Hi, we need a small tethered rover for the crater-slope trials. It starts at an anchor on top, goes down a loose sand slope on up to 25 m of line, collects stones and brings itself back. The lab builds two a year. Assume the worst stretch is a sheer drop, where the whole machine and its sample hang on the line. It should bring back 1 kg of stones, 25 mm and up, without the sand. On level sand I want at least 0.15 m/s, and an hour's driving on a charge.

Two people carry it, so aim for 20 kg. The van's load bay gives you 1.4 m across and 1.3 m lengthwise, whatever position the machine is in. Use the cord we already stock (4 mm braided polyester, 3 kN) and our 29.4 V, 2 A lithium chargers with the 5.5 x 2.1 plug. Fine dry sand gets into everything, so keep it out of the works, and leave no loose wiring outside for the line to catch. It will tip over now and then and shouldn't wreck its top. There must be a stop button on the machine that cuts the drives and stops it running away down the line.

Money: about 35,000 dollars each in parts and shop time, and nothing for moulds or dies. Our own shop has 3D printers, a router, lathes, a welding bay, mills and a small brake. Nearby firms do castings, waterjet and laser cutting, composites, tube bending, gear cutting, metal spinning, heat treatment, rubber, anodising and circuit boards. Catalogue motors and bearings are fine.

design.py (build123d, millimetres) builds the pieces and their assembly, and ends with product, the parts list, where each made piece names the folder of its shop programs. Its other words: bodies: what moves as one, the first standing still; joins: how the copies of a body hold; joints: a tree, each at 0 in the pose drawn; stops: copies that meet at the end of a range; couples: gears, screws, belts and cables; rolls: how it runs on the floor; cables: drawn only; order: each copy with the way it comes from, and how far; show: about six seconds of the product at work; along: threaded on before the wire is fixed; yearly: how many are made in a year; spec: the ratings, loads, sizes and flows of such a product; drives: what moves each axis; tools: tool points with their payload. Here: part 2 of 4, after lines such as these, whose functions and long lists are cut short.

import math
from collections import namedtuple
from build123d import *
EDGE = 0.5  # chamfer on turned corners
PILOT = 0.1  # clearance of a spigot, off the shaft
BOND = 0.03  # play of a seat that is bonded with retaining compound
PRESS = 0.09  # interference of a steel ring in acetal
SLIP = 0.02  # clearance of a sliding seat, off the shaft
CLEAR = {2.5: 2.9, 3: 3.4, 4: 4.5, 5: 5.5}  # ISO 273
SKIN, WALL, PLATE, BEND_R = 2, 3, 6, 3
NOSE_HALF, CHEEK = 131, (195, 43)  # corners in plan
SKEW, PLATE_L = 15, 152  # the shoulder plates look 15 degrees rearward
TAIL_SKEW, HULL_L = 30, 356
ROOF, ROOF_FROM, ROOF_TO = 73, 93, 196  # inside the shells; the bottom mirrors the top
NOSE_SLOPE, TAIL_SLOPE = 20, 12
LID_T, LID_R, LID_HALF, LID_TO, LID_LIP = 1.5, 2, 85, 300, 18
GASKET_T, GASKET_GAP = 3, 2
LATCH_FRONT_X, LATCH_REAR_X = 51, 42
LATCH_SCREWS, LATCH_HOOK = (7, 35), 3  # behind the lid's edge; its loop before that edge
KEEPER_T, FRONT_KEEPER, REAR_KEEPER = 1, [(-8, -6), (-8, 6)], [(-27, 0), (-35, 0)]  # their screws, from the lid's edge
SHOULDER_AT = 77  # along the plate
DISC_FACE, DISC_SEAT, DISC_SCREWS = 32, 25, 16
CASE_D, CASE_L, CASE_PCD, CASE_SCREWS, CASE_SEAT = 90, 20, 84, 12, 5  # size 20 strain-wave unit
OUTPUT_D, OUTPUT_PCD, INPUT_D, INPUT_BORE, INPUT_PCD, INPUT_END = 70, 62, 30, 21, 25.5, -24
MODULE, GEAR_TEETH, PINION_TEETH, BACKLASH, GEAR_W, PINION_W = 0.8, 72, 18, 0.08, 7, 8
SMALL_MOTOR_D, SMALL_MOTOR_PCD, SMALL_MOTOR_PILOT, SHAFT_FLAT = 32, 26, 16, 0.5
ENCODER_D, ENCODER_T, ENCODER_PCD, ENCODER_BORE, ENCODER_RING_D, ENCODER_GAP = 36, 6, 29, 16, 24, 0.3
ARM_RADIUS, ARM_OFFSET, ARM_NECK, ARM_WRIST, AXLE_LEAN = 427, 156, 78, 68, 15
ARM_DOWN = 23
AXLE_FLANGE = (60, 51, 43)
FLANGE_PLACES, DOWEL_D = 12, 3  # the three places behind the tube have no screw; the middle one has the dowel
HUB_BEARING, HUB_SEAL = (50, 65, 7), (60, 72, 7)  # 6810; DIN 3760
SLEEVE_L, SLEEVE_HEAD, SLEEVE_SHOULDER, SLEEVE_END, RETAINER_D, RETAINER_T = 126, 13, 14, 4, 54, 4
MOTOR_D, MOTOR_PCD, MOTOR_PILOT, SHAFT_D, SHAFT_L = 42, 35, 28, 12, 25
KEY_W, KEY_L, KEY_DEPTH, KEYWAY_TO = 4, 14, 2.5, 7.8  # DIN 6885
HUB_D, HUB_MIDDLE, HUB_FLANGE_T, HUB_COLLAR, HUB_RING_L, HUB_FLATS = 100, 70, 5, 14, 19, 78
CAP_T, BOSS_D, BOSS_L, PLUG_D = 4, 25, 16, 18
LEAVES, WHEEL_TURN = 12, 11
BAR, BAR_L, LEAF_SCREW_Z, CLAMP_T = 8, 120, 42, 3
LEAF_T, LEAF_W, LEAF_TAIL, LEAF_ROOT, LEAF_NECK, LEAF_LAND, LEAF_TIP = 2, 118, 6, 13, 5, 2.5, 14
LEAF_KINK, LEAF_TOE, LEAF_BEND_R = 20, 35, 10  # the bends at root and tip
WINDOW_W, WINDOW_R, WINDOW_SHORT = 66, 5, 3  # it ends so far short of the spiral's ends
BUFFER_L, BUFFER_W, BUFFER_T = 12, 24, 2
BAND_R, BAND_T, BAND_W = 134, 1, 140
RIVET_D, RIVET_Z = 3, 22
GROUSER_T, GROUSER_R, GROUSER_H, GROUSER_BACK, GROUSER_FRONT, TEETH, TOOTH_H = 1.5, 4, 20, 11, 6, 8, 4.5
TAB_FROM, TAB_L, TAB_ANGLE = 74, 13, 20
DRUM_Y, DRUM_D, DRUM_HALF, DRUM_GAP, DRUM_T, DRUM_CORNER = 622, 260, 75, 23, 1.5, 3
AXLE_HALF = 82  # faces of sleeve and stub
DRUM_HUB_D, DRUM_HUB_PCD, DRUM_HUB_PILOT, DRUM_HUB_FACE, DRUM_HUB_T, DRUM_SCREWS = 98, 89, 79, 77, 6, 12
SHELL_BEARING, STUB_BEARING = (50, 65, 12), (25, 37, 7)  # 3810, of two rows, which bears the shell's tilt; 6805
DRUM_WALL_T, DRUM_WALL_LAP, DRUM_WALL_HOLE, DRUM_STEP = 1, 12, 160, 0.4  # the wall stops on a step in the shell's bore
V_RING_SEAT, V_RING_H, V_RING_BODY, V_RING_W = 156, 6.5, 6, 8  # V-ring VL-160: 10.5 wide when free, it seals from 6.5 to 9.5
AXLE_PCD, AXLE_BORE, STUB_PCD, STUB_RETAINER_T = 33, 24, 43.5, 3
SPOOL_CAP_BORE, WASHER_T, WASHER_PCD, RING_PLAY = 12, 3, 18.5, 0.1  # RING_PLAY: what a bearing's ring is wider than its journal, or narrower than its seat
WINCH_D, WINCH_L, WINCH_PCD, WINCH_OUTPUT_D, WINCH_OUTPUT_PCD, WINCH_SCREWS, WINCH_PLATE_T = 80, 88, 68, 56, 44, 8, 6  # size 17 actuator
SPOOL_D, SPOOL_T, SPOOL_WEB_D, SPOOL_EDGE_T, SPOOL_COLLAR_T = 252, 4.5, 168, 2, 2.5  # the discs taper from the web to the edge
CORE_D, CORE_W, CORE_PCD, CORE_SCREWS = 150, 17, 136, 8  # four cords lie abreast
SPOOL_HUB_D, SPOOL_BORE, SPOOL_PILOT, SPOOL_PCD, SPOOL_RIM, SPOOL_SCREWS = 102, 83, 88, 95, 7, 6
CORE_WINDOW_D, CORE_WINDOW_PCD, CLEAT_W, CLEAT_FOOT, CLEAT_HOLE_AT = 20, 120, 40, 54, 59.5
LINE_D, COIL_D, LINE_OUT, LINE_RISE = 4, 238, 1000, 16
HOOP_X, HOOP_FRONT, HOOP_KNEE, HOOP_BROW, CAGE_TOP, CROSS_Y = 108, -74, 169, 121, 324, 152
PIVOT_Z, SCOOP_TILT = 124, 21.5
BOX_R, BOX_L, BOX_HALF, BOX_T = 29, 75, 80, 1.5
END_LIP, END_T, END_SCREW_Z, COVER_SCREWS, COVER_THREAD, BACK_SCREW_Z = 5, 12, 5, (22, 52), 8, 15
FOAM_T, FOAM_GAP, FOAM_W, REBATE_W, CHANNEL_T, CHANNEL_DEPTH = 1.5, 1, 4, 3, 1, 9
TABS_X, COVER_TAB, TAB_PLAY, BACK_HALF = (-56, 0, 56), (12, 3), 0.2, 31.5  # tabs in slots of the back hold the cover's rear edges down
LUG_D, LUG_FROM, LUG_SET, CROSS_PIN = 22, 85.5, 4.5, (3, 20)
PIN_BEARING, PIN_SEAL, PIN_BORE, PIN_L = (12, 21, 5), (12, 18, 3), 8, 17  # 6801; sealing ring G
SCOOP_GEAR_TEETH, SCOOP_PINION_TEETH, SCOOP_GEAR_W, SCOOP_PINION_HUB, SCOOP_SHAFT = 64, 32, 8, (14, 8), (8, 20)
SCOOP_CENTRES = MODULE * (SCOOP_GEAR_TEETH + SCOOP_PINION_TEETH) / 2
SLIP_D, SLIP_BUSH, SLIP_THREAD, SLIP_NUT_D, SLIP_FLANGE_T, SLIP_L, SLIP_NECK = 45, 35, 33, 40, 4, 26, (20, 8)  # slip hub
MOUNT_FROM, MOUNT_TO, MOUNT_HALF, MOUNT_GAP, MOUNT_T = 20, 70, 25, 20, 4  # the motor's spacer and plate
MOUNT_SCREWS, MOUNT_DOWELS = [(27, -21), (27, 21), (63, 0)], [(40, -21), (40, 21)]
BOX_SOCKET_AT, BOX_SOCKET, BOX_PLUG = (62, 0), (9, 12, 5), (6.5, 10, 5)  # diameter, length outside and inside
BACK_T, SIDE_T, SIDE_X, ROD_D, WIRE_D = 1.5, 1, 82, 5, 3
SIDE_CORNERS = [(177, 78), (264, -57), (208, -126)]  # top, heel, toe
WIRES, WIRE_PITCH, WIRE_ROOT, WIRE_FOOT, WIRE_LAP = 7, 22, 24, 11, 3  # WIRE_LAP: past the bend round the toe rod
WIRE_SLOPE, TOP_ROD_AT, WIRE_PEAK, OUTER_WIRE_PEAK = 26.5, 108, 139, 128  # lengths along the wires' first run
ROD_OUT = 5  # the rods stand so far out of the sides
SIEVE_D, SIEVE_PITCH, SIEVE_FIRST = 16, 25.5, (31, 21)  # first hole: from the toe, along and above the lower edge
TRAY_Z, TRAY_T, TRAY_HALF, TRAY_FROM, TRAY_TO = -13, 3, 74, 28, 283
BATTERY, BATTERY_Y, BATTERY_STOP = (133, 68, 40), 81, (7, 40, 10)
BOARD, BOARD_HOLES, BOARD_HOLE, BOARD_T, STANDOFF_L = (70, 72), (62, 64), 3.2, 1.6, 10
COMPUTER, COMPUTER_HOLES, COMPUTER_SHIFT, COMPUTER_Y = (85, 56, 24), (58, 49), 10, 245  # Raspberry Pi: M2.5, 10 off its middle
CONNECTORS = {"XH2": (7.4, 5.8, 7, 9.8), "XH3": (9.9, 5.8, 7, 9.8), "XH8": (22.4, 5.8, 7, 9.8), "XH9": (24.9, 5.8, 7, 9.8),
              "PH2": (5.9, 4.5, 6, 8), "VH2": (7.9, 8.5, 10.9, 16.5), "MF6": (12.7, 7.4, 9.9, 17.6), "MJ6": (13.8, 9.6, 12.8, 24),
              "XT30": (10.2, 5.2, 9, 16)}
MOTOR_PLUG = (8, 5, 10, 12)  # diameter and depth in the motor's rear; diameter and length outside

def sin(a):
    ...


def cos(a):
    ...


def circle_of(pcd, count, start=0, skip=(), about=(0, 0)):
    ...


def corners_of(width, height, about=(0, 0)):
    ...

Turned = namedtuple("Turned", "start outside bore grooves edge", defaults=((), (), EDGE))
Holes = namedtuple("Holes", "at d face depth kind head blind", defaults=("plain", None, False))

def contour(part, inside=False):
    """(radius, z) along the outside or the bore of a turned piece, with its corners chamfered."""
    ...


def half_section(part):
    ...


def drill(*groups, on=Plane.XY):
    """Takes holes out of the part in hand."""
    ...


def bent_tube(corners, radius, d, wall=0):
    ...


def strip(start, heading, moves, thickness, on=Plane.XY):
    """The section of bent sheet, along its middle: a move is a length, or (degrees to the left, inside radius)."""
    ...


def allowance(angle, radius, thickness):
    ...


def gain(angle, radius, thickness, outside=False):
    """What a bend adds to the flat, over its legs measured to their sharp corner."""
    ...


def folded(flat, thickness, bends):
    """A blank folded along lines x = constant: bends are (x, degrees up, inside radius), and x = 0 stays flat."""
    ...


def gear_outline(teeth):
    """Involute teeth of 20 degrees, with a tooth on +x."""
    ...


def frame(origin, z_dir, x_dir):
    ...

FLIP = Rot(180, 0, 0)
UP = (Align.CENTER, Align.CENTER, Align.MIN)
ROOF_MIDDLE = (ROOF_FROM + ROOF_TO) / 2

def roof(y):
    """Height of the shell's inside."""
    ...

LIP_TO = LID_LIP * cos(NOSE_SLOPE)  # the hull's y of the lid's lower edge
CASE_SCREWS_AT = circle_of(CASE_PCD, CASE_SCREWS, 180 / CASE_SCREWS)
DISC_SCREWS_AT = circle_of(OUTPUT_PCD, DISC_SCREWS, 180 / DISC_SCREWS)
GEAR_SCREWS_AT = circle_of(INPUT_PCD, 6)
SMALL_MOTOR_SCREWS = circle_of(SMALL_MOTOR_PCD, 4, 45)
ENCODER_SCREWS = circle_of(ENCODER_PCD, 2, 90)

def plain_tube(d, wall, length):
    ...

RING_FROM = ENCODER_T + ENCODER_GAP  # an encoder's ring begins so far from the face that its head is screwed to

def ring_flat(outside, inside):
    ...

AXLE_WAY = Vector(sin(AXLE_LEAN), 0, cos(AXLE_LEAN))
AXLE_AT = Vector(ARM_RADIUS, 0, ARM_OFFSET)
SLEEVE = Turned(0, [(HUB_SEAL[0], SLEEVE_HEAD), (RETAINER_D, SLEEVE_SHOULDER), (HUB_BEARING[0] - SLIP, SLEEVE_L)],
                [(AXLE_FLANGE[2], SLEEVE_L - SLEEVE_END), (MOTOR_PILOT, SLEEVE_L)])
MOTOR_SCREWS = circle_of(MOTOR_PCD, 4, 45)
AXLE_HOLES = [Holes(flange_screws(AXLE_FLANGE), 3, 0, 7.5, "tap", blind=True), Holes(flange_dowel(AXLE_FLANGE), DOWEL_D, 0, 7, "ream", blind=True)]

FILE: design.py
# ======================================================================== tread: z along the axle, rolling forward anticlockwise

BAR_END_HOLES = [Holes([(0, 0)], 3, side * BAR_L / 2, -side * 9, "tap", blind=True) for side in (-1, 1)]
BAR_SIDE_HOLES = Holes([(0, k * LEAF_SCREW_Z) for k in (-1, 0, 1)], 3, BAR / 2, -BAR, "tap")


def make_leaf_bar():
    with BuildPart() as part:
        Box(BAR, BAR, BAR_L)
        drill(*BAR_END_HOLES)
        drill(BAR_SIDE_HOLES, on=Plane.YZ)
    return part.part


def leaf_clamp_flat():
    with BuildSketch() as flat:
        RectangleRounded(BAR + 2, LEAF_W, 1)
        with Locations(*BAR_SIDE_HOLES.at):
            Circle(CLEAR[3] / 2, mode=Mode.SUBTRACT)
    return flat.sketch


def make_leaf_clamp():
    with BuildPart() as part:
        extrude(leaf_clamp_flat(), CLAMP_T)
    return part.part


def leaf_spiral():
    """Centre and radius of the arc from the neck to the toe, and the angle at which the rivets then stand."""
    bend = LEAF_BEND_R + LEAF_T / 2
    start = Vector(LEAF_X + bend * (1 - cos(LEAF_KINK)) + LEAF_NECK * sin(LEAF_KINK),
                   LEAF_ROOT - LEAF_TAIL + bend * sin(LEAF_KINK) + LEAF_NECK * cos(LEAF_KINK))
    end = Vector(BAND_R - LEAF_T / 2 - bend * (1 - cos(LEAF_TOE)) - LEAF_LAND * sin(LEAF_TOE),
                 -LEAF_TIP / 2 - bend * sin(LEAF_TOE) - LEAF_LAND * cos(LEAF_TOE))  # with the rivets on +x
    inward, end_inward = (Vector(-cos(angle), sin(angle)) for angle in (LEAF_KINK, LEAF_TOE))
    radius = (end.length ** 2 - start.length ** 2) / (2 * (start.dot(inward) - end.dot(end_inward)))
    centre = start + inward * radius
    return centre, radius, centre.get_angle(end + end_inward * radius)


LEAF_X = HUB_FLATS / 2 + BAR + LEAF_T / 2
SPIRAL_CENTRE, SPIRAL_R, RIVET_ANGLE = leaf_spiral()
SPIRAL_TURN = RIVET_ANGLE + LEAF_KINK - LEAF_TOE
LEAF_MOVES = [LEAF_ROOT, (-LEAF_KINK, LEAF_BEND_R), LEAF_NECK, (SPIRAL_TURN, SPIRAL_R - LEAF_T / 2), LEAF_LAND, (LEAF_TOE, LEAF_BEND_R), LEAF_TIP]
RIVET_HOLE = RIVET_D + 0.2
RIVETS_AT = [(0, -RIVET_Z), (0, RIVET_Z)]


def make_spring_leaf():
    short = math.degrees(WINDOW_SHORT / SPIRAL_R)
    with BuildPart() as part:
        extrude(strip((LEAF_X, -LEAF_TAIL), 90, LEAF_MOVES, LEAF_T), LEAF_W / 2, both=True)
        with BuildPart(mode=Mode.SUBTRACT) as window:
            with BuildSketch(Plane(Pos(SPIRAL_CENTRE) * Rot(0, 0, short - LEAF_KINK) * Rot(90, 0, 0))):
                with Locations((SPIRAL_R, 0)):
                    Rectangle(2 * LEAF_T, WINDOW_W)
            revolve(axis=Axis(SPIRAL_CENTRE, (0, 0, 1)), revolution_arc=SPIRAL_TURN - 2 * short)
            fillet(window.edges().group_by(SortBy.LENGTH)[0], WINDOW_R)
        drill(Holes(BAR_SIDE_HOLES.at, CLEAR[3], LEAF_X - LEAF_T, 2 * LEAF_T), on=Plane.YZ)
        drill(Holes(RIVETS_AT, RIVET_HOLE, BAND_R + 1, -LEAF_T - 2), on=Plane.YZ.rotated((0, 0, RIVET_ANGLE)))
    return part.part


def leaf_buffer_flat():
    with BuildSketch() as flat:
        RectangleRounded(BUFFER_L, BUFFER_W, 1)
    return flat.sketch


def make_leaf_buffer():
    with BuildPart() as part:
        extrude(leaf_buffer_flat(), BUFFER_T)
    return part.part


def make_tread_band():
    with BuildPart() as part:
        extrude(ring_flat(2 * (BAND_R + BAND_T), 2 * BAND_R), BAND_W / 2, both=True)
        for k in range(LEAVES):
            drill(Holes(RIVETS_AT, RIVET_HOLE, BAND_R - 1, 3), on=Plane.YZ.rotated((0, 0, 360 * k / LEAVES)))
    return part.part


def tooth_line():
    """(along the grouser, height) of its serrated edge."""
    step = BAND_W / TEETH / 2
    return [(-BAND_W / 2 + k * step, GROUSER_H - TOOTH_H * (k % 2 == 0)) for k in range(2 * TEETH + 1)]


def make_grouser():
    """It lies on z = 0, with the toothed blade at its leading edge, +x."""
    tab = (TAB_ANGLE, GROUSER_R)
    with BuildPart() as part:
        blade = strip((0, GROUSER_T / 2), 0, [GROUSER_FRONT, (90, GROUSER_R), GROUSER_H - GROUSER_R - GROUSER_T], GROUSER_T, Plane.XZ)
        extrude(blade, BAND_W / 2, both=True)
        with BuildSketch(Plane.YZ):
            Polygon(*tooth_line(), (BAND_W / 2, 2 * GROUSER_H), (-BAND_W / 2, 2 * GROUSER_H), align=None)
        extrude(amount=GROUSER_H, mode=Mode.SUBTRACT)
        with BuildPart() as half:
            base = strip((0, GROUSER_T / 2), 0, [TAB_FROM, (-tab[0], tab[1]), TAB_L], GROUSER_T, Plane.YZ.offset(-GROUSER_BACK))
            extrude(base, GROUSER_BACK + GROUSER_FRONT, dir=(1, 0, 0))
            mirror(half.part, Plane.XZ)
        drill(Holes(RIVETS_AT, RIVET_HOLE, 0, GROUSER_T))
    return part.part


# ======================================================================== drum

DRUM_SCREWS_AT = circle_of(DRUM_HUB_PCD, DRUM_SCREWS)
DRUM_DEPTH = DRUM_HALF - DRUM_GAP / 2
DRUM_SHELL_HOLES = Holes(DRUM_SCREWS_AT, CLEAR[3], 0, DRUM_T)
SPOOL_FACE = CORE_W / 2 + SPOOL_T
DRUM_WALL_AT = DRUM_HALF - SPOOL_FACE - V_RING_W  # from the shell's outer face
DRUM_WALL_DEPTH = DRUM_WALL_T + DRUM_CORNER + DRUM_WALL_LAP
DRUM_BORE = Holes([(0, 0)], DRUM_D - 2 * (DRUM_T - DRUM_STEP), DRUM_DEPTH, DRUM_WALL_AT - DRUM_WALL_DEPTH - DRUM_DEPTH)


def make_drum_shell():
    """Its outer face is z = 0."""
    flat = DRUM_D / 2 - DRUM_T - DRUM_CORNER - (DRUM_HUB_PILOT + 0.4) / 2
    with BuildPart() as part:
        revolve(strip(((DRUM_HUB_PILOT + 0.4) / 2, DRUM_T / 2), 0, [flat, (90, DRUM_CORNER), DRUM_DEPTH - DRUM_T - DRUM_CORNER], DRUM_T, Plane.XZ), Axis.Z)
        drill(DRUM_SHELL_HOLES, DRUM_BORE)
    return part.part


DRUM_WALL_D = DRUM_BORE.d - 0.2  # leaves a bond line


def make_drum_wall():
    """It closes a shell against the sand and keeps its rim round. z = 0 faces the spool, whose V-ring runs on it."""
    flat = (DRUM_WALL_D - DRUM_WALL_HOLE) / 2 - DRUM_WALL_T - DRUM_CORNER
    with BuildPart() as part:
        revolve(strip((DRUM_WALL_HOLE / 2, DRUM_WALL_T / 2), 0, [flat, (90, DRUM_CORNER), DRUM_WALL_LAP], DRUM_WALL_T, Plane.XZ), Axis.Z)
    return part.part


DRUM_SEAT = SLEEVE_SHOULDER - (AXLE_HALF - DRUM_HALF)  # where the shell's bearing begins, from the shell's face
DRUM_HUB_TO = DRUM_SEAT + SHELL_BEARING[2] + 2
DRUM_HUB = Turned(DRUM_HALF - DRUM_HUB_FACE, [(DRUM_HUB_PILOT, DRUM_T), (DRUM_HUB_D, DRUM_T + DRUM_HUB_T), (SHELL_BEARING[1] + 7, DRUM_HUB_TO)],
                  [(HUB_SEAL[1], DRUM_SEAT - 2), (SHELL_BEARING[1] + BOND, DRUM_SEAT + SHELL_BEARING[2]), (SHELL_BEARING[1] - 4, DRUM_HUB_TO)])
DRUM_HUB_HOLES = [Holes(DRUM_SCREWS_AT, 3, DRUM_T + DRUM_HUB_T, -DRUM_HUB_T, "tap")]


def make_drum_hub():
    with BuildPart() as part:
        revolve(half_section(DRUM_HUB), Axis.Z)
        drill(*DRUM_HUB_HOLES)
    return part.part


STUB_L = SLEEVE_SHOULDER + SHELL_BEARING[2]
STUB_SHOULDER_D, JOURNAL_SHOULDER_D = STUB_BEARING[1] - 3, STUB_BEARING[0] + 3
STUB = Turned(0, [*SLEEVE.outside[:2], (SHELL_BEARING[0] - SLIP, STUB_L)],
              [(AXLE_FLANGE[2], 9), (STUB_SHOULDER_D, STUB_L - STUB_BEARING[2] - RING_PLAY), (STUB_BEARING[1], STUB_L)])
STUB_SCREWS = circle_of(STUB_PCD, 4, 45)
STUB_HOLES = [*AXLE_HOLES, Holes(STUB_SCREWS, 3, STUB_L, -6.5, "tap", blind=True)]


def make_drum_stub():
    with BuildPart() as part:
        revolve(half_section(STUB), Axis.Z)
        drill(*STUB_HOLES)
    return part.part


STUB_RETAINER_HOLES = [Holes(STUB_SCREWS, 3.2, STUB_RETAINER_T, -STUB_RETAINER_T)]


def stub_retainer_flat():
    return ring_flat(RETAINER_D, STUB_SHOULDER_D)


def make_stub_retainer():
    """It holds the right shell's bearing on the stub, and the spool's bearing in it."""
    with BuildPart() as part:
        extrude(stub_retainer_flat(), STUB_RETAINER_T)
        drill(*STUB_RETAINER_HOLES)
    return part.part


DRUM_AXLE_L = STUB_L + 2  # its end is the pilot of the winch plate
DRUM_AXLE = Turned(0, [*SLEEVE.outside[:2], (SHELL_BEARING[0] - SLIP, DRUM_AXLE_L)], [(AXLE_FLANGE[2], DRUM_AXLE_L - SLEEVE_END), (AXLE_BORE - 4, DRUM_AXLE_L)])
DRUM_AXLE_SCREWS = circle_of(AXLE_PCD, 6)
DRUM_AXLE_HOLES = [*AXLE_HOLES, Holes(DRUM_AXLE_SCREWS, CLEAR[4] - 0.2, DRUM_AXLE_L, -SLEEVE_END)]


def make_drum_axle():
    with BuildPart() as part:
        revolve(half_section(DRUM_AXLE), Axis.Z)
        drill(*DRUM_AXLE_HOLES)
    return part.part


WINCH_FROM = DRUM_AXLE_L + 1 + WINCH_PLATE_T  # the actuator's rear, from the axle's face
WINCH_SCREWS_AT = circle_of(WINCH_PCD, WINCH_SCREWS)
WINCH_PLATE = Turned(STUB_L, [(RETAINER_D, DRUM_AXLE_L + 1), (WINCH_D, WINCH_FROM)], [(SHELL_BEARING[0] + 0.05, DRUM_AXLE_L), (AXLE_BORE, WINCH_FROM)], edge=0.3)
WINCH_PLATE_HOLES = [Holes(DRUM_AXLE_SCREWS, 4, DRUM_AXLE_L, WINCH_FROM - DRUM_AXLE_L, "tap"),
                     Holes(WINCH_SCREWS_AT, CLEAR[4], DRUM_AXLE_L + 1, WINCH_PLATE_T, head="sink")]


def make_winch_plate():
    """It joins the actuator to the axle, and its collar holds the left shell's bearing."""
    with BuildPart() as part:
        revolve(half_section(WINCH_PLATE), Axis.Z)
        drill(*WINCH_PLATE_HOLES)
    return part.part


SPOOL_HUB_TO = WINCH_FROM + WINCH_L - AXLE_HALF  # the actuator's output face
SPOOL_SCREWS_AT = circle_of(SPOOL_PCD, SPOOL_SCREWS)
CORE_SCREWS_AT = circle_of(CORE_PCD, CORE_SCREWS)
SPOOL_HUB = Turned(-SPOOL_FACE, [(SPOOL_PILOT - 0.3, SPOOL_FACE), (SPOOL_HUB_D, SPOOL_HUB_TO)], [(SPOOL_BORE - 1, SPOOL_FACE + SPOOL_RIM), (SPOOL_BORE, SPOOL_HUB_TO)],
                   [(SPOOL_PILOT, SPOOL_FACE + SPOOL_RIM, SPOOL_HUB_TO - SPOOL_RIM)])
SPOOL_HUB_HOLES = [Holes(SPOOL_SCREWS_AT, 3, SPOOL_FACE, SPOOL_RIM, "tap"), Holes(SPOOL_SCREWS_AT, 3, SPOOL_HUB_TO, -SPOOL_RIM, "tap")]


def make_spool_hub():
    with BuildPart() as part:
        revolve(half_section(SPOOL_HUB), Axis.Z)
        drill(*SPOOL_HUB_HOLES)
    return part.part


STUB_SEAT = AXLE_HALF - STUB_L - SPOOL_HUB_TO  # from the cap's face
WASHER_AT = STUB_SEAT + STUB_BEARING[2]
JOURNAL_END = WASHER_AT - RING_PLAY
SPOOL_CAP = Turned(-2, [(SPOOL_BORE - PILOT, 0), (SPOOL_HUB_D, CAP_T), (JOURNAL_SHOULDER_D, STUB_SEAT), (STUB_BEARING[0] - SLIP, JOURNAL_END)],
                   [(WINCH_OUTPUT_D, 0), (SPOOL_CAP_BORE, JOURNAL_END)])
WASHER_SCREWS = circle_of(WASHER_PCD, 3)
OUTPUT_SCREWS_AT = circle_of(WINCH_OUTPUT_PCD, WINCH_SCREWS)
SPOOL_CAP_HOLES = [Holes(SPOOL_SCREWS_AT, CLEAR[3], CAP_T, -CAP_T), Holes(OUTPUT_SCREWS_AT, CLEAR[4], CAP_T, -CAP_T),
                   Holes(WASHER_SCREWS, 3, JOURNAL_END, -8, "tap", blind=True)]


def make_spool_cap():
    with BuildPart() as part:
        revolve(half_section(SPOOL_CAP), Axis.Z)
        drill(*SPOOL_CAP_HOLES)
    return part.part


def spool_washer_flat():
    with BuildSketch() as flat:
        Circle(JOURNAL_SHOULDER_D / 2)
        with Locations(*WASHER_SCREWS):
            Circle(CLEAR[3] / 2, mode=Mode.SUBTRACT)
    return flat.sketch


def make_spool_washer():
    """It clamps the stub's bearing on the cap, and so ties the drum's right half to the spool."""
    with BuildPart() as part:
        extrude(spool_washer_flat(), WASHER_T)
    return part.part


SPOOL_COLLAR = SPOOL_T + V_RING_BODY
# (radius, z) from the face that the line lies on; a collar on the back carries the V-ring
SPOOL_DISC_OUTSIDE = [(SPOOL_D / 2 - EDGE, 0), (SPOOL_D / 2, EDGE), (SPOOL_D / 2, SPOOL_EDGE_T), (SPOOL_WEB_D / 2, SPOOL_T), (V_RING_SEAT / 2, SPOOL_T),
                      (V_RING_SEAT / 2, SPOOL_COLLAR - EDGE), (V_RING_SEAT / 2 - EDGE, SPOOL_COLLAR)]
SPOOL_DISC_BORE = contour(Turned(0, (), [(SPOOL_PILOT, SPOOL_T), (V_RING_SEAT - 2 * SPOOL_COLLAR_T, SPOOL_COLLAR)]), inside=True)


def spool_holes(thickness):
    return [Holes(SPOOL_SCREWS_AT, CLEAR[3], thickness, -thickness), Holes(CORE_SCREWS_AT, CLEAR[5], thickness, -thickness)]


def make_spool_disc():
    with BuildPart() as part:
        with BuildSketch(Plane.XZ):
            Polygon(*SPOOL_DISC_OUTSIDE, *SPOOL_DISC_BORE[::-1], align=None)
        revolve(axis=Axis.Z)
        drill(*spool_holes(SPOOL_T))
    return part.part


CORE_HOLES = spool_holes(CORE_W)
LINE_HOLE = LINE_D + 1


def spool_core_flat():
    """Two notches leave a cleat at the rim; the line passes it inside the screw."""
    with BuildSketch() as flat:
        Circle(CORE_D / 2)
        Circle(SPOOL_PILOT / 2, mode=Mode.SUBTRACT)
        with Locations(*circle_of(CORE_WINDOW_PCD, CORE_SCREWS, 180 / CORE_SCREWS, (0, CORE_SCREWS - 1))):
            Circle(CORE_WINDOW_D / 2, mode=Mode.SUBTRACT)
        with Locations(*[(CLEAT_FOOT + CORE_D / 2, side * (CLEAT_W + CORE_D) / 2) for side in (-1, 1)]):
            RectangleRounded(CORE_D, CORE_D, 3, mode=Mode.SUBTRACT)
    return flat.sketch


def make_spool_core():
    """The line is pushed down the drum's slot and through the cleat, comes out beyond it, is knotted there, and is drawn back into the notch."""
    with BuildPart() as part:
        extrude(spool_core_flat(), CORE_W)
        drill(*CORE_HOLES)
        drill(Holes([(CORE_W / 2, CLEAT_HOLE_AT)], LINE_HOLE, CLEAT_W / 2, -CLEAT_W), on=Plane.ZX)
    return part.part


# ======================================================================== scoop: flat pieces lie in x, y for the scoop's y, z

END_FROM = BOX_HALF + END_LIP - END_T  # the end plates' inner faces
END_BACK_HOLES = Holes([(-BACK_SCREW_Z, END_SCREW_Z), (BACK_SCREW_Z, END_SCREW_Z)], 4, BOX_L, -12, "tap", blind=True)
BEARING_POCKET = (PIN_BEARING[1] - PRESS, END_T - PIN_SEAL[2] - 0.5)
PIN_SEAT = BEARING_POCKET[1] - PIN_BEARING[2]  # the bearing's inner face
SOCKET_POCKET = (BOX_SOCKET[0] - PRESS, BOX_SOCKET[2])
END_BORE = Holes([(0, 0)], PIN_SEAL[1], 0, END_T)
PINION_POCKETS = [(END_BORE.d, PIN_BEARING[2] + 1), (BEARING_POCKET[0], PIN_BEARING[2])]  # room for the inner ring, and the seat of the pinion's bearing
REBATE_R = BOX_R - BOX_T - FOAM_GAP
END_DOWELS = Holes(MOUNT_DOWELS, DOWEL_D + 0.05, 0, 7.5, "ream", blind=True)


def box_outline(radius):
    with BuildSketch() as outline:
        Circle(radius)
        Rectangle(BOX_L, 2 * radius, align=(Align.MIN, Align.CENTER))
    return outline.sketch


def end_screws(driven):
    """Those of the motor's plate, or of the encoder."""
    return Holes(MOUNT_SCREWS if driven else ENCODER_SCREWS, CLEAR[3], END_T, -END_T, head="sink")

def end_plate(driven):
    """z = 0 is its inner face; the cover lies on its step, and is screwed to the side that ends up below."""
    below = 1 if driven else -1
    with BuildPart() as part:
        extrude(box_outline(REBATE_R), REBATE_W)
        extrude(Plane.XY.offset(REBATE_W) * box_outline(BOX_R - BOX_T), END_T - END_LIP - REBATE_W)
        extrude(Plane.XY.offset(END_T - END_LIP) * box_outline(BOX_R), END_LIP)
        drill(Holes([(0, 0)], BEARING_POCKET[0], 0, BEARING_POCKET[1]), END_BORE, end_screws(driven))
        if driven:
            drill(END_DOWELS, *[Holes([(SCOOP_CENTRES, 0)], d, 0, depth) for d, depth in PINION_POCKETS])
        else:
            drill(Holes([BOX_SOCKET_AT], SOCKET_POCKET[0], 0, SOCKET_POCKET[1]))
        drill(END_BACK_HOLES, on=Plane.YZ)
        drill(Holes([(END_SCREW_Z, x) for x in COVER_SCREWS], 3, below * (BOX_R - BOX_T), -below * COVER_THREAD, "tap", blind=True), on=Plane.ZX)
    return part.part


def make_drive_end_plate():
    return end_plate(True)


def make_cable_end_plate():
    return end_plate(False)


COVER_ROLL = (180, BOX_R - BOX_T)
COVER_BENDS = [(BOX_L + allowance(*COVER_ROLL, BOX_T) / 2 - 1, *COVER_ROLL)]
COVER_SCREW_X = END_FROM + END_SCREW_Z
COVER_HALF = BOX_HALF - 0.2


def cover_flat():
    """From the rear edge of the underside, at x = -1."""
    length = 2 * BOX_L + allowance(*COVER_ROLL, BOX_T)
    with BuildSketch() as flat:
        with Locations((length / 2 - 1, 0)):
            Rectangle(length, 2 * COVER_HALF)
        for edge, outward in ((-1, 90), (length - 1, -90)):
            with Locations(*[Location((edge, x), outward) for x in TABS_X]):
                Trapezoid(*COVER_TAB, 75, align=(Align.CENTER, Align.MIN))
        with Locations(*[(BOX_L - 1 - y, side * (COVER_SCREW_X + 3)) for y in COVER_SCREWS for side in (-1, 1)]):
            SlotOverall(6 + CLEAR[3], CLEAR[3], rotation=90, mode=Mode.SUBTRACT)
    return flat.sketch


def make_scoop_cover():
    with BuildPart() as part:
        add(folded(cover_flat(), BOX_T, COVER_BENDS))
    return part.part


FOAM_ROLL = (180, BOX_R - BOX_T - FOAM_T)
FOAM_BENDS = [(BOX_L + allowance(*FOAM_ROLL, FOAM_T) / 2 - 1, *FOAM_ROLL)]
FOAM_HALF = END_FROM + REBATE_W - 0.5


def cover_gasket_flat():
    """A frame that lies in the cover, from the same edge."""
    length = 2 * BOX_L + allowance(*FOAM_ROLL, FOAM_T)
    with BuildSketch() as flat:
        with Locations((length / 2 - 1, 0)):
            Rectangle(length, 2 * FOAM_HALF)
            RectangleRounded(length - 2 * CHANNEL_DEPTH, 2 * (FOAM_HALF - FOAM_W), 2, mode=Mode.SUBTRACT)
    return flat.sketch


def make_cover_gasket():
    with BuildPart() as part:
        add(folded(cover_gasket_flat(), FOAM_T, FOAM_BENDS))
    return part.part


CHANNEL_GAIN = gain(90, CHANNEL_T, CHANNEL_T, True)
CHANNEL_BENDS = [(side * (REBATE_R + CHANNEL_GAIN / 2), 90, CHANNEL_T) for side in (-1, 1)]


def box_channel_flat():
    with BuildSketch() as flat:
        Rectangle(2 * (REBATE_R + CHANNEL_GAIN + CHANNEL_DEPTH), 2 * END_FROM - 0.4)
    return flat.sketch


def make_box_channel():
    with BuildPart() as part:
        add(folded(box_channel_flat(), CHANNEL_T, CHANNEL_BENDS))
    return part.part


PIN_COLLAR = PIN_BEARING[0] + 2.5
PIN = Turned(-PIN_SEAT - 2 * ENCODER_T, [(ENCODER_BORE - SLIP, -PIN_SEAT - RING_FROM), (ENCODER_BORE + 1, -1), (PIN_COLLAR, 0), (PIN_BEARING[0] - BOND, PIN_L)],
             [(PIN_BORE, PIN_L)], edge=0.2)


def make_pivot_pin():
    """It stands in the right lug, carries the ring of the scoop's encoder, and lets the lead in."""
    with BuildPart() as part:
        revolve(half_section(PIN), Axis.Z)
    return part.part


# The drive, by depths from the left end plate's inner face. The motor turns with the scoop; its pinion walks round a gear that a slip hub holds to the cage.
SLIP_FROM = 1
SCOOP_GEAR_FROM = SLIP_FROM + SLIP_FLANGE_T
SLIP_PIN_AT = SLIP_L + SLIP_NECK[1] / 2
SCOOP_MOTOR_AT = MOUNT_GAP + MOUNT_T
SCOOP_PINION_W = SCOOP_GEAR_W + 1
SCOOP_PINION_AT = SCOOP_GEAR_FROM + (SCOOP_GEAR_W + SCOOP_PINION_W) / 2  # where its teeth meet its hub
PINION_PIN_AT = SCOOP_PINION_HUB[1] / 2
DRIVE_PIN = Turned(-SLIP_FROM - SLIP_L - SLIP_NECK[1] - 2, [(PIN_BEARING[0] - SLIP, -SLIP_FROM), (PIN_COLLAR, PIN_SEAT), (PIN_BEARING[0] - BOND, PIN_SEAT + PIN_L + 1)], edge=0.3)
DRIVE_PIN_HOLES = Holes([(0, -SLIP_FROM - SLIP_PIN_AT), (0, LUG_FROM + LUG_SET - END_FROM)], CROSS_PIN[0], -PIN_COLLAR, 2 * PIN_COLLAR)


def make_drive_pin():
    with BuildPart() as part:
        revolve(half_section(DRIVE_PIN), Axis.Z)
        drill(DRIVE_PIN_HOLES, on=Plane.YZ)
    return part.part


SCOOP_GEAR = Turned(0, [(MODULE * (SCOOP_GEAR_TEETH + 2), SCOOP_GEAR_W)], [(SLIP_BUSH + 0.03, SCOOP_GEAR_W)], edge=0)


def make_scoop_gear():
    with BuildPart() as part:
        extrude(gear_outline(SCOOP_GEAR_TEETH), SCOOP_GEAR_W, dir=(0, 0, 1))
        drill(Holes([(0, 0)], SCOOP_GEAR.bore[0][0], 0, SCOOP_GEAR_W))
    return part.part


# The teeth run between the gearhead and a bearing in the end plate: of 416 N at the slip hub's setting, 160 N go to the gearhead's face.
PINION_END = SCOOP_PINION_AT + PIN_BEARING[2]
SCOOP_PINION = Turned(-SCOOP_PINION_HUB[1], [(SCOOP_PINION_HUB[0], 0), (MODULE * (SCOOP_PINION_TEETH + 2), SCOOP_PINION_W), (PIN_COLLAR, SCOOP_PINION_AT - 0.3),
                                             (PIN_BEARING[0] - BOND, PINION_END)], [(SCOOP_SHAFT[0], PINION_END)], edge=0.3)


def make_scoop_pinion():
    with BuildPart() as part:
        revolve(half_section(SCOOP_PINION), Axis.Z)
        with BuildSketch():
            Circle(SCOOP_PINION.outside[1][0])
            add(gear_outline(SCOOP_PINION_TEETH), mode=Mode.SUBTRACT)
        extrude(amount=SCOOP_PINION_W, mode=Mode.SUBTRACT)
        drill(Holes([(0, -PINION_PIN_AT)], CROSS_PIN[0], -SCOOP_PINION_HUB[0], 2 * SCOOP_PINION_HUB[0]), on=Plane.YZ)
    return part.part


def mount_flat(round_pivot, round_pinion=0):
    """The outline of spacer and motor plate, with room about the two axes."""
    with BuildSketch() as flat:
        with Locations(((MOUNT_FROM + MOUNT_TO) / 2, 0)):
            RectangleRounded(MOUNT_TO - MOUNT_FROM, 2 * MOUNT_HALF, 2)
        Circle(round_pivot / 2, mode=Mode.SUBTRACT)
        if round_pinion:
            with Locations((SCOOP_CENTRES, 0)):
                Circle(round_pinion / 2, mode=Mode.SUBTRACT)
    return flat.sketch


def gear_spacer_flat():
    return mount_flat(SCOOP_GEAR.outside[0][0] + 3, SCOOP_PINION.outside[1][0] + 4)


GEAR_SPACER_HOLES = [Holes(MOUNT_SCREWS, CLEAR[3], MOUNT_GAP, -MOUNT_GAP), Holes(MOUNT_DOWELS, DOWEL_D + 0.1, MOUNT_GAP, -MOUNT_GAP)]


def make_gear_spacer():
    with BuildPart() as part:
        extrude(gear_spacer_flat(), MOUNT_GAP)
        drill(*GEAR_SPACER_HOLES)
    return part.part


def scoop_motor_plate_flat():
    return mount_flat(SLIP_NUT_D + 3)


SCOOP_MOTOR_SCREWS = circle_of(SMALL_MOTOR_PCD, 4, 45, about=(SCOOP_CENTRES, 0))
SCOOP_PLATE_HOLES = [Holes([(SCOOP_CENTRES, 0)], SMALL_MOTOR_PILOT, MOUNT_T, -MOUNT_T, "ream"), Holes(SCOOP_MOTOR_SCREWS, CLEAR[3], MOUNT_T, -MOUNT_T, head="sink"),
                     Holes(MOUNT_SCREWS, 3, MOUNT_T, -MOUNT_T, "tap"), Holes(MOUNT_DOWELS, DOWEL_D, MOUNT_T, -MOUNT_T, "ream")]


def make_scoop_motor_plate():
    with BuildPart() as part:
        extrude(scoop_motor_plate_flat(), MOUNT_T)
        drill(*SCOOP_PLATE_HOLES)
    return part.part


WIRES_X = [WIRE_PITCH * (k - (WIRES - 1) / 2) for k in range(WIRES)]
BACK_SCREWS = corners_of(2 * (END_FROM + END_SCREW_Z), 2 * BACK_SCREW_Z)


def scoop_back_flat():
    with BuildSketch() as flat:
        Rectangle(2 * (SIDE_X + 2), 2 * BACK_HALF)
        with Locations(*[(x, side * (BOX_R - BOX_T / 2)) for x in TABS_X for side in (-1, 1)]):
            Rectangle(COVER_TAB[0] + 2 * TAB_PLAY, BOX_T + TAB_PLAY, mode=Mode.SUBTRACT)
        with Locations(*BACK_SCREWS):
            Circle(CLEAR[4] / 2, mode=Mode.SUBTRACT)
    return flat.sketch


def make_scoop_back():
    with BuildPart() as part:
        extrude(scoop_back_flat(), BACK_T)
    return part.part


BACK_FACE = BOX_L + BACK_T
SIDE_OUTLINE = [Vector(*p) for p in [(BACK_FACE, BOX_R), *SIDE_CORNERS, (BACK_FACE, -BOX_R - 26)]]


def inset_corner(corners, k, by):
    before, after = ((corners[k + step] - corners[k]).normalized() for step in (-1, 1))
    return corners[k] + (before + after).normalized() * (by / sin(before.get_angle(after) / 2))


WIRE_R = (ROD_D + WIRE_D) / 2
WIRE_KNEE, WIRE_WAY = Vector(BACK_FACE + WIRE_D / 2, WIRE_ROOT), Vector(cos(WIRE_SLOPE), sin(WIRE_SLOPE))
# The basket has no edge: its round toe leads, and passes the cage's cross tube at 45; the heel follows at 20, with 37 N at most.
TOP_ROD = WIRE_KNEE + Vector(TOP_ROD_AT, -WIRE_R).rotate(Axis.Z, WIRE_SLOPE)
HEEL_ROD, TOE_ROD = (inset_corner(SIDE_OUTLINE, k, ROD_D) for k in (2, 3))
RODS_AT = [TOP_ROD, HEEL_ROD, TOE_ROD]


def sieve_holes():
    """Rows along the lower edge, wherever a hole keeps clear of the rim."""
    toe = SIDE_OUTLINE[3]
    along = (SIDE_OUTLINE[4] - toe).normalized()
    across = Vector(along.Y, -along.X)
    grid = [toe + along * (SIEVE_FIRST[0] + SIEVE_PITCH * (k - row % 2 / 2)) + across * (SIEVE_FIRST[1] + SIEVE_PITCH * sin(60) * row)
            for row in range(8) for k in range(-2, 8)]
    rims = list(zip(SIDE_OUTLINE, SIDE_OUTLINE[1:] + SIDE_OUTLINE[:1]))
    return [p for p in grid if all((p - a).cross((b - a).normalized()).Z > SIEVE_D / 2 + 4 for a, b in rims)]


def scoop_side_flat():
    with BuildSketch() as flat:
        Polygon(*SIDE_OUTLINE[::-1], align=None)
        fillet([v for v in flat.vertices() if v.X > BACK_FACE + 1], 3)
        with Locations(*sieve_holes()):
            Circle(SIEVE_D / 2, mode=Mode.SUBTRACT)
        with Locations(*RODS_AT):
            Circle(ROD_D / 2 + 0.1, mode=Mode.SUBTRACT)
    return flat.sketch


def make_scoop_side():
    with BuildPart() as part:
        extrude(scoop_side_flat(), SIDE_T)
    return part.part


SCOOP_ROD_L = 2 * (SIDE_X + SIDE_T + ROD_OUT)


def make_scoop_rod():
    return plain_tube(ROD_D, 0, SCOOP_ROD_L)


def wire_corners(peak_at):
    """Along the back plate, over the top rod to its peak, round the heel rod, and round the toe rod, so that its cut end points inward."""
    peak, floor = WIRE_KNEE + WIRE_WAY * peak_at, (TOE_ROD - HEEL_ROD).normalized()
    out = floor.rotate(Axis.Z, 90)
    down = (HEEL_ROD - peak).normalized().rotate(Axis.Z, math.degrees(math.asin(WIRE_R / (HEEL_ROD - peak).length)))
    heel = peak + down * (((HEEL_ROD - peak).dot(out) + WIRE_R) / down.dot(out))
    toe = TOE_ROD + (out + floor) * WIRE_R
    return [tuple(p) for p in (WIRE_KNEE - Vector(0, WIRE_FOOT), WIRE_KNEE, peak, heel, toe, toe - out * (WIRE_R + WIRE_LAP))]


def make_scoop_wire():
    with BuildPart() as part:
        add(bent_tube(wire_corners(WIRE_PEAK), WIRE_R, WIRE_D))
    return part.part


def make_scoop_outer_wire():
    with BuildPart() as part:
        add(bent_tube(wire_corners(OUTER_WIRE_PEAK), WIRE_R, WIRE_D))
    return part.part


# ======================================================================== bought parts

SOCKET_HEAD = {3: (5.5, 3, 2.5), 4: (7, 4, 3)}  # across, high, key
BUTTON_HEAD = {2.5: (4.7, 1.4, 1.5), 3: (5.7, 1.65, 2), 4: (7.6, 2.2, 2.5), 5: (9.5, 2.75, 3)}
SUNK_HEAD = {3: (6.72, 1.86, 2), 4: (8.96, 2.48, 2.5)}
SET_KEY = {3: 1.5, 4: 2}


def make_screw(standard, d, length):
    with BuildPart() as part:
        if standard == "ISO4762":
            across, top, key = SOCKET_HEAD[d]
            head = [(d / 2, 0), (across / 2, 0), (across / 2, 0.9 * top), (0.45 * across, top)]
        elif standard == "ISO7380":
            across, top, key = BUTTON_HEAD[d]
            head = [(d / 2, 0), (across / 2, 0), (across / 2, 0.15 * top), (0.4 * across, 0.65 * top), (0.24 * across, top)]
        elif standard == "ISO10642":
            (across, deep, key), top = SUNK_HEAD[d], 0
            head = [(d / 2, -deep), (across / 2, 0)]
        else:
            key, top, head = SET_KEY[d], 0, [(d / 2, 0)]
        with BuildSketch(Plane.XZ):
            Polygon((0, -length), (0.38 * d, -length), (d / 2, 0.12 * d - length), *head, (0, top), align=None)
        revolve(axis=Axis.Z)
        with BuildSketch(Plane.XY.offset(top)):
            RegularPolygon(key / 2, 6, major_radius=False)
        extrude(amount=-0.4 * d, mode=Mode.SUBTRACT)
    return part.part


def make_round(start, outside, bore=(), edge=0.0, holes=()):
    """A bought part that is round."""
    with BuildPart() as part:
        revolve(half_section(Turned(start, outside, bore, edge=edge)), Axis.Z)
        if holes:
            drill(*holes)
    return part.part


def make_nut(d, flats, height, collar=0):
    with BuildPart() as part:
        with BuildSketch():
            RegularPolygon(flats / 2, 6, major_radius=False)
        extrude(amount=height)
        if collar:
            Cylinder(0.47 * flats, height + collar, align=UP)
        drill(Holes([(0, 0)], d, 0, height + collar))
    return part.part


def make_inner_ring(size):
    return make_round(0, [(size[0] + 0.32 * (size[1] - size[0]), size[2])], [(size[0], size[2])], 0.3)


def make_outer_ring(size):
    return make_round(0, [(size[1], size[2])], [(size[0] + 0.32 * (size[1] - size[0]) + 0.1, size[2])], 0.3)


def make_lip_seal(size):
    """Its closed side is z = 0; the rubber coat is 0.3 larger than the bore."""
    shaft, bore, width = size[0] / 2, (size[1] + 0.3) / 2, size[2]
    k = min(width / HUB_SEAL[2], 1)  # a narrow seal has thinner walls
    with BuildPart() as part:
        with BuildSketch(Plane.XZ):
            Polygon((shaft + 0.8 * k, 0), (bore, 0), (bore, width), (bore - 1.5 * k, width), (bore - 1.5 * k, 1.8 * k), (shaft + 2.5 * k, 1.8 * k),
                    (shaft + 2 * k, width - k), (shaft + 0.8 * k, width - k), (shaft - 0.2, width - 2 * k), align=None)
        revolve(axis=Axis.Z)
    return part.part


def make_v_ring():
    """Its back is z = 0. It is drawn as fitted: stretched from a bore of 144 onto its collar, with its lip bent back 2.5 against the wall."""
    with BuildPart() as part:
        with BuildSketch(Plane.XZ):
            with Locations((V_RING_SEAT / 2, 0)):
                Polygon((-0.2, 0), (5, 0), (5, 3.4), (1.8, 5), (V_RING_H, V_RING_W - 0.7), (V_RING_H - 0.3, V_RING_W + 0.3), (-0.2, V_RING_BODY), align=None)
        revolve(axis=Axis.Z)
    return part.part


def make_o_ring(bore, cord):
    with BuildPart() as part:
        Torus((bore + cord) / 2, cord / 2)
    return part.part


def make_rivet():
    """A blind rivet, set from outside: its sleeve bulges behind the leaf."""
    grip = GROUSER_T + BAND_T + LEAF_T
    with BuildPart() as part:
        with BuildSketch(Plane.XZ):
            with BuildLine():
                RadiusArc((0.9, 1), (RIVET_D, 0), 5)
                Polyline((RIVET_D, 0), (RIVET_D / 2, 0), (RIVET_D / 2, -grip), (2.1, -grip), (2.1, -grip - 1.2), (RIVET_D / 2, -grip - 2.5), (0, -grip - 2.5),
                         (0, -1), (0.9, -1), (0.9, 1))
            make_face()
        revolve(axis=Axis.Z)
    return part.part


def make_key():
    with BuildPart() as part:
        with Locations((SHAFT_D / 2 - KEY_DEPTH, 0, SHAFT_L - KEY_L)):
            Box(KEY_W, KEY_W, KEY_L, align=(Align.MIN, Align.CENTER, Align.MIN))
    return part.part


CASE_FROM = CASE_SEAT - CASE_L
OUTPUT_THREADS = Holes(DISC_SCREWS_AT, 3, DISC_SEAT, -8, "tap")
INPUT_THREADS = Holes(GEAR_SCREWS_AT, 3, INPUT_END, 7, "tap")


def make_reducer_case():
    return make_round(CASE_FROM, [(CASE_D - SLIP, CASE_SEAT)], [(INPUT_D + 0.06, CASE_FROM + 6), (OUTPUT_D + 0.06, CASE_SEAT)], EDGE,
                      [Holes(CASE_SCREWS_AT, CLEAR[3], CASE_FROM, CASE_L)])


def make_reducer_output():
    return make_round(CASE_FROM + 6.1, [(OUTPUT_D - SLIP, DISC_SEAT)], [(INPUT_D + 0.06, DISC_SEAT)], EDGE, [OUTPUT_THREADS])


def make_reducer_input():
    return make_round(INPUT_END, [(INPUT_D - SLIP, DISC_SEAT - 2)], [(INPUT_BORE, DISC_SEAT - 2)], 0.3, [INPUT_THREADS])


SMALL_THREADS = Holes(SMALL_MOTOR_SCREWS, 3, 0, -6.5, "tap")
LARGE_THREADS = Holes(MOTOR_SCREWS, 4, 0, -10, "tap")
SHAFT_IN = 20
# Gearmotors from the rear to their face, z = 0: (diameter, length) of encoder, brake (none at the wheels), motor and gearhead.
SHOULDER_MOTOR = [(24, 12), (28, 22), (30, 42), (SMALL_MOTOR_D, 27)]
SCOOP_MOTOR = [(22, 8), (28, 16), (26, 44), (SMALL_MOTOR_D, 43)]
WHEEL_MOTOR = [(22, 12), (40, 45), (MOTOR_D, 71)]  # its encoder and plug stand in the end of the arm


def length_of(motor):
    return sum(length for d, length in motor)


def make_gearmotor(stages, pilot, shaft, threads, socket=True):
    steps = [(d, -length_of(stages[k + 1:])) for k, (d, length) in enumerate(stages)] + [(pilot - SLIP, 2)]
    rear = [Holes([(0, 0)], MOTOR_PLUG[0], -length_of(stages), MOTOR_PLUG[1])] if socket else []
    return make_round(-length_of(stages), steps, edge=EDGE, holes=[threads, Holes([(0, 0)], shaft + 0.05, 2, -SHAFT_IN - 2.1), *rear])


def make_motor_shaft(d, length, drive):
    with BuildPart() as part:
        revolve(half_section(Turned(-SHAFT_IN, [(d - SLIP, length)], edge=0.3)), Axis.Z)
        if drive == "key":
            add(make_key(), mode=Mode.SUBTRACT)
        elif drive == "pin":
            drill(Holes([(0, SCOOP_MOTOR_AT - SCOOP_PINION_AT - PINION_PIN_AT)], CROSS_PIN[0], -d, 2 * d), on=Plane.YZ)
        else:
            with Locations((d / 2 - SHAFT_FLAT, 0, 4)):
                Box(d, d, length, align=(Align.MIN, Align.CENTER, Align.MIN), mode=Mode.SUBTRACT)
    return part.part


WINCH_THREADS = Holes(WINCH_SCREWS_AT, 4, -WINCH_L, 10, "tap")
WINCH_OUTPUT_THREADS = Holes(OUTPUT_SCREWS_AT, 4, 0, -8, "tap")


def make_winch_case():
    """z = 0 is the face of its output, which stands 3 proud; the socket is in the pilot at its rear."""
    return make_round(-WINCH_L - 2, [(AXLE_BORE - SLIP, -WINCH_L), (WINCH_D, -3)], edge=EDGE,
                      holes=[WINCH_THREADS, Holes([(0, 0)], WINCH_OUTPUT_D + 0.06, 0, -SHAFT_IN - 0.1), Holes([(0, 0)], MOTOR_PLUG[0], -WINCH_L - 2, MOTOR_PLUG[1])])


def make_winch_output():
    return make_round(-SHAFT_IN, [(WINCH_OUTPUT_D - SLIP, 0)], edge=EDGE, holes=[WINCH_OUTPUT_THREADS])


SLIP_NUT_FROM = SLIP_FLANGE_T + SCOOP_GEAR_W


def make_slip_hub():
    """Flange with its lining, bush, thread and neck."""
    end = SLIP_L + SLIP_NECK[1]
    with BuildPart() as part:
        revolve(half_section(Turned(0, [(SLIP_D, SLIP_FLANGE_T), (SLIP_BUSH, SLIP_NUT_FROM - 0.5), (SLIP_THREAD, SLIP_L), (SLIP_NECK[0], end)],
                                    [(PIN_BEARING[0], end)], edge=0.3)), Axis.Z)
        drill(Holes([(0, SLIP_PIN_AT)], CROSS_PIN[0], -SLIP_D, 2 * SLIP_D), on=Plane.YZ)
    return part.part


def make_slip_nut():
    """Lining, pressure ring, disc springs and nut, as one"""
    return make_round(SLIP_NUT_FROM, [(SLIP_D, SLIP_NUT_FROM + 3), (SLIP_NUT_D, SLIP_L)], [(SLIP_THREAD, SLIP_L)], 0.3)


def make_spring_pin(length):
    return make_round(-length / 2, [(CROSS_PIN[0], length / 2)], [(1.8, length / 2)], 0.2)


ENCODER_THREADS = Holes(ENCODER_SCREWS, 3, 0, -ENCODER_T, "tap")
RING_SCREW_Z = -ENCODER_T - RING_FROM / 2


def make_encoder_ring():
    with BuildPart() as part:
        revolve(half_section(Turned(-2 * ENCODER_T, [(ENCODER_RING_D, -RING_FROM)], [(ENCODER_BORE, -RING_FROM)], edge=0.1)), Axis.Z)
        drill(Holes([(0, RING_SCREW_Z)], 3, 0, ENCODER_RING_D, "tap"), on=Plane.YZ)
    return part.part


SPACER_POST_L = ROOF + TRAY_Z
POST_THREADS = [Holes([(0, 0)], 4, 0, 10, "tap"), Holes([(0, 0)], 4, SPACER_POST_L, -10, "tap")]


def make_tray_post():
    with BuildPart() as part:
        with BuildSketch():
            RegularPolygon(4, 6, major_radius=False)
        extrude(amount=SPACER_POST_L)
        drill(*POST_THREADS)
    return part.part


def make_latch():
    """On the shell at the lid's edge; x points away from the lid, and the loop draws on the keeper's hook."""
    over, low = GASKET_GAP + LID_T + KEEPER_T, (Align.MIN, Align.CENTER, Align.MIN)
    with BuildPart() as part:
        with BuildSketch():
            with Locations((sum(LATCH_SCREWS) / 2, 0)):
                RectangleRounded(LATCH_SCREWS[1] - LATCH_SCREWS[0] + 9, 14, 2)
        extrude(amount=1)
        with BuildSketch(Plane.XZ):
            Polygon((11, 1), (30, 1), (31, 5), (24, 8), (13, 8), (11, 6), align=None)
        extrude(amount=6, both=True)
        with Locations(*[(-LATCH_HOOK, side * 4.75, over) for side in (-1, 1)]):
            Box(LATCH_HOOK + 12, 1.5, 1.5, align=low)
        with Locations((-LATCH_HOOK, 0, over)):
            Box(1.5, 9, 1.5, align=low)
        drill(Holes([(x, 0) for x in LATCH_SCREWS], CLEAR[3], 0, 1))
    return part.part


def make_keeper(holes):
    """On the lid, from its edge."""
    length, width, low = 4 - min(x for x, y in holes), 2 * max(y for x, y in holes) + 10, (Align.MIN, Align.CENTER, Align.MIN)
    with BuildPart() as part:
        with BuildSketch():
            with Locations((-length / 2, 0)):
                RectangleRounded(length, width, 1)
        extrude(amount=KEEPER_T)
        with Locations((1.5 - LATCH_HOOK, 0)):
            Box(KEEPER_T, 7, 5, align=low)
        drill(Holes(holes, CLEAR[3], 0, KEEPER_T))
    return part.part


def make_battery():
    with BuildPart() as part:
        Box(*BATTERY, align=UP)
        fillet(part.edges().filter_by(Axis.Y), 8)
    return part.part


def make_computer():
    """Its board lies on z = 0; the hat stands between the screws, and the sockets beyond them at one end."""
    with BuildPart() as part:
        with Locations((COMPUTER_SHIFT, 0)):
            Box(*COMPUTER[:2], BOARD_T, align=UP)
        Box(COMPUTER_HOLES[0] - 10, COMPUTER[1] - 2, COMPUTER[2] - 6, align=UP)
        with Locations(*[(COMPUTER_SHIFT + COMPUTER[0] / 2 - 7, y) for y in (-18, 0, 18)]):
            Box(18, 15, 16, align=UP)
        drill(Holes(corners_of(*COMPUTER_HOLES), 2.75, 0, BOARD_T))
    return part.part


SOCKET_WALL, SOCKET_FLOOR = 0.8, 2


def plug_section(kind):
    """One corner is cut off, so that it goes in one way only."""
    x, y = (size / 2 - SOCKET_WALL for size in CONNECTORS[kind][:2])
    return Plane.XY.offset(SOCKET_FLOOR) * Polygon((-x, -y), (x, -y), (x, y - 1.2), (x - 1.2, y), (-x, y), align=None)


def make_socket(kind):
    section = plug_section(kind)
    with BuildPart() as part:
        Box(*CONNECTORS[kind][:3], align=UP)
        extrude(section, CONNECTORS[kind][2], mode=Mode.SUBTRACT)
    return part.part


def make_plug(kind):
    section = plug_section(kind)
    with BuildPart() as part:
        extrude(section, CONNECTORS[kind][3] - SOCKET_FLOOR)
    return part.part


# ======================================================================== where everything stands

def shoulder_in_hull(side, x_dir=(0, 0, -1)):
    origin = (side * (CHEEK[0] - SHOULDER_AT * sin(SKEW)), CHEEK[1] + SHOULDER_AT * cos(SKEW), 0)
    return frame(origin, (side * cos(SKEW), sin(SKEW), 0), x_dir)


def output_in_hull(side):
    return shoulder_in_hull(side, (side * sin(SKEW) * cos(ARM_DOWN), -cos(SKEW) * cos(ARM_DOWN), -sin(ARM_DOWN)))


AXLE_IN_OUTPUT = Pos(0, 0, DISC_FACE) * frame(AXLE_AT, AXLE_WAY, (-cos(AXLE_LEAN), 0, sin(AXLE_LEAN)))


def tread_in_hull(side):
    return output_in_hull(side) * AXLE_IN_OUTPUT * Pos(0, 0, HUB_MIDDLE) * (FLIP if side < 0 else Location()) * Rot(0, 0, WHEEL_TURN)


def grouser_on_tread(k):
    return Rot(0, 0, RIVET_ANGLE + 360 * k / LEAVES) * frame((BAND_R + BAND_T, 0, 0), (1, 0, 0), (0, 1, 0))


def stance():
    """Pitch and height at which drum and grousers stand on one floor."""
    tips = [(tread_in_hull(1) * grouser_on_tread(k) * Pos(GROUSER_FRONT + GROUSER_R + GROUSER_T, y, z)).position
            for k in range(LEAVES) for y, z in tooth_line()]
    low, high = 0, 30
    for _ in range(30):
        pitch = (low + high) / 2
        drum = -DRUM_Y * sin(pitch) - DRUM_D / 2
        low, high = (pitch, high) if min(p.Z * cos(pitch) - p.Y * sin(pitch) for p in tips) < drum else (low, pitch)
    return Pos(0, 0, -drum) * Rot(-pitch, 0, 0)


HULL = stance()
SIDES = {"left": -1, "right": 1}
PLACES, BODIES, JOINS, SCREWS = {}, {"hull": []}, [], {}


def point(at, x=0, y=0, z=0):
    return [round(v, 4) for v in (at * Pos(x, y, z)).position]


def way(at, x=0, y=0, z=1):
    return [round(v, 6) for v in (at * Pos(x, y, z)).position - at.position]


def put(piece, body, *places):
    """Notes copies of a piece, and gives their names."""
    known = PLACES.setdefault(piece, [])
    names = [f"{piece}-{len(known) + k + 1}" for k in range(len(places))]
    known += places
    BODIES.setdefault(body, []).extend(names)
    return names


def join(how, *copies):
    """Joins the first copies to each of the others."""
    JOINS.extend([a, b, how] for a in copies[0] for others in copies[1:] for b in others)


def step(copies, at, travel=30, toward=(0, 0, 1)):
    return {"put": copies, "from": way(at, *toward), "travel": travel}


def moves(copies, at, *path):
    return {"put": copies, "path": [way(at, *move) for move in path]}


def group(name, steps):
    return {"group": name, "steps": steps}


# Screws in metal are set with medium threadlocker, which also seals those that pass into the hull; it is no join here
def screws(standard, d, length, body, at, points=((0, 0),), z=0, flip=False, then=None):
    """Screws whose heads bear on z of a frame, and the step that puts them in; then: a further move on their way out."""
    kind = {"ISO4762": "Cap screw", "ISO7380": "Button screw", "ISO10642": "Countersunk screw", "ISO4026": "Set screw"}[standard]
    SCREWS[name := f"{kind} M{d}x{length}"] = (standard, d, length)
    places = [at * Pos(x, y, z) * (FLIP if flip else Location()) for x, y in points]
    copies = put(name, body, *places)
    return {"put": copies, "path": [way(places[0], 0, 0, length + 2), then]} if then else step(copies, places[0], length + 4)


def bearing(name, inner_body, outer_body, at):
    return put(f"{name} inner ring", inner_body, at), put(f"{name} outer ring", outer_body, at)


def encoder_ring(body, at):
    """Its set screw lies along x of the frame."""
    tip = (ENCODER_BORE - SLIP) / 2
    return [step(put("Encoder ring", body, at), at, 30, (0, 0, -1)),
            screws("ISO4026", 3, 4, body, at * frame((tip + 4, 0, RING_SCREW_Z), (1, 0, 0), (0, 1, 0)))]


def spring_pin(length, body, at, *through):
    """A pin along x of the frame."""
    place = at * frame((0, 0, 0), (1, 0, 0), (0, 1, 0))
    join("press", pin := put(f"Spring pin 3x{length}", body, place), *through)
    return step(pin, place)


def on_roof(x, y, out=0, up=1):
    """A frame on the top or bottom shell's inside: z outward, x rearward."""
    slope = NOSE_SLOPE if y < ROOF_FROM else -TAIL_SLOPE if y > ROOF_TO else 0
    return HULL * frame((x, y, up * roof(y)), (0, -sin(slope), up * cos(slope)), (0, cos(slope), up * sin(slope))) * Pos(0, 0, out)


TOP, BOTTOM = on_roof(0, ROOF_MIDDLE), on_roof(0, ROOF_MIDDLE, up=-1)
TAIL = HULL * frame((0, HULL_L, 0), (0, 1, 0), (1, 0, 0))
SHOULDER = {side: HULL * shoulder_in_hull(side) for side in (-1, 1)}
OUTPUT = {side: HULL * output_in_hull(side) for side in (-1, 1)}
AXLE = {side: OUTPUT[side] * AXLE_IN_OUTPUT for side in (-1, 1)}
DRUM = HULL * frame((0, DRUM_Y, 0), (1, 0, 0), (0, -1, 0))
SCOOP = HULL * Pos(0, HOOP_FRONT, PIVOT_Z) * Rot(SCOOP_TILT, 0, 0)

TRAY = HULL * Pos(0, 0, TRAY_Z)
LATCHES = [on_roof(side * x, y, SKIN, up) for x, y, up in ((LATCH_FRONT_X, LIP_TO, -1), (LATCH_REAR_X, LID_TO, 1)) for side in (-1, 1)]
HOOP_FEET = [HULL * frame((side * HOOP_X, 0, 0), (0, -1, 0), (0, 0, 1)) for side in (-1, 1)]
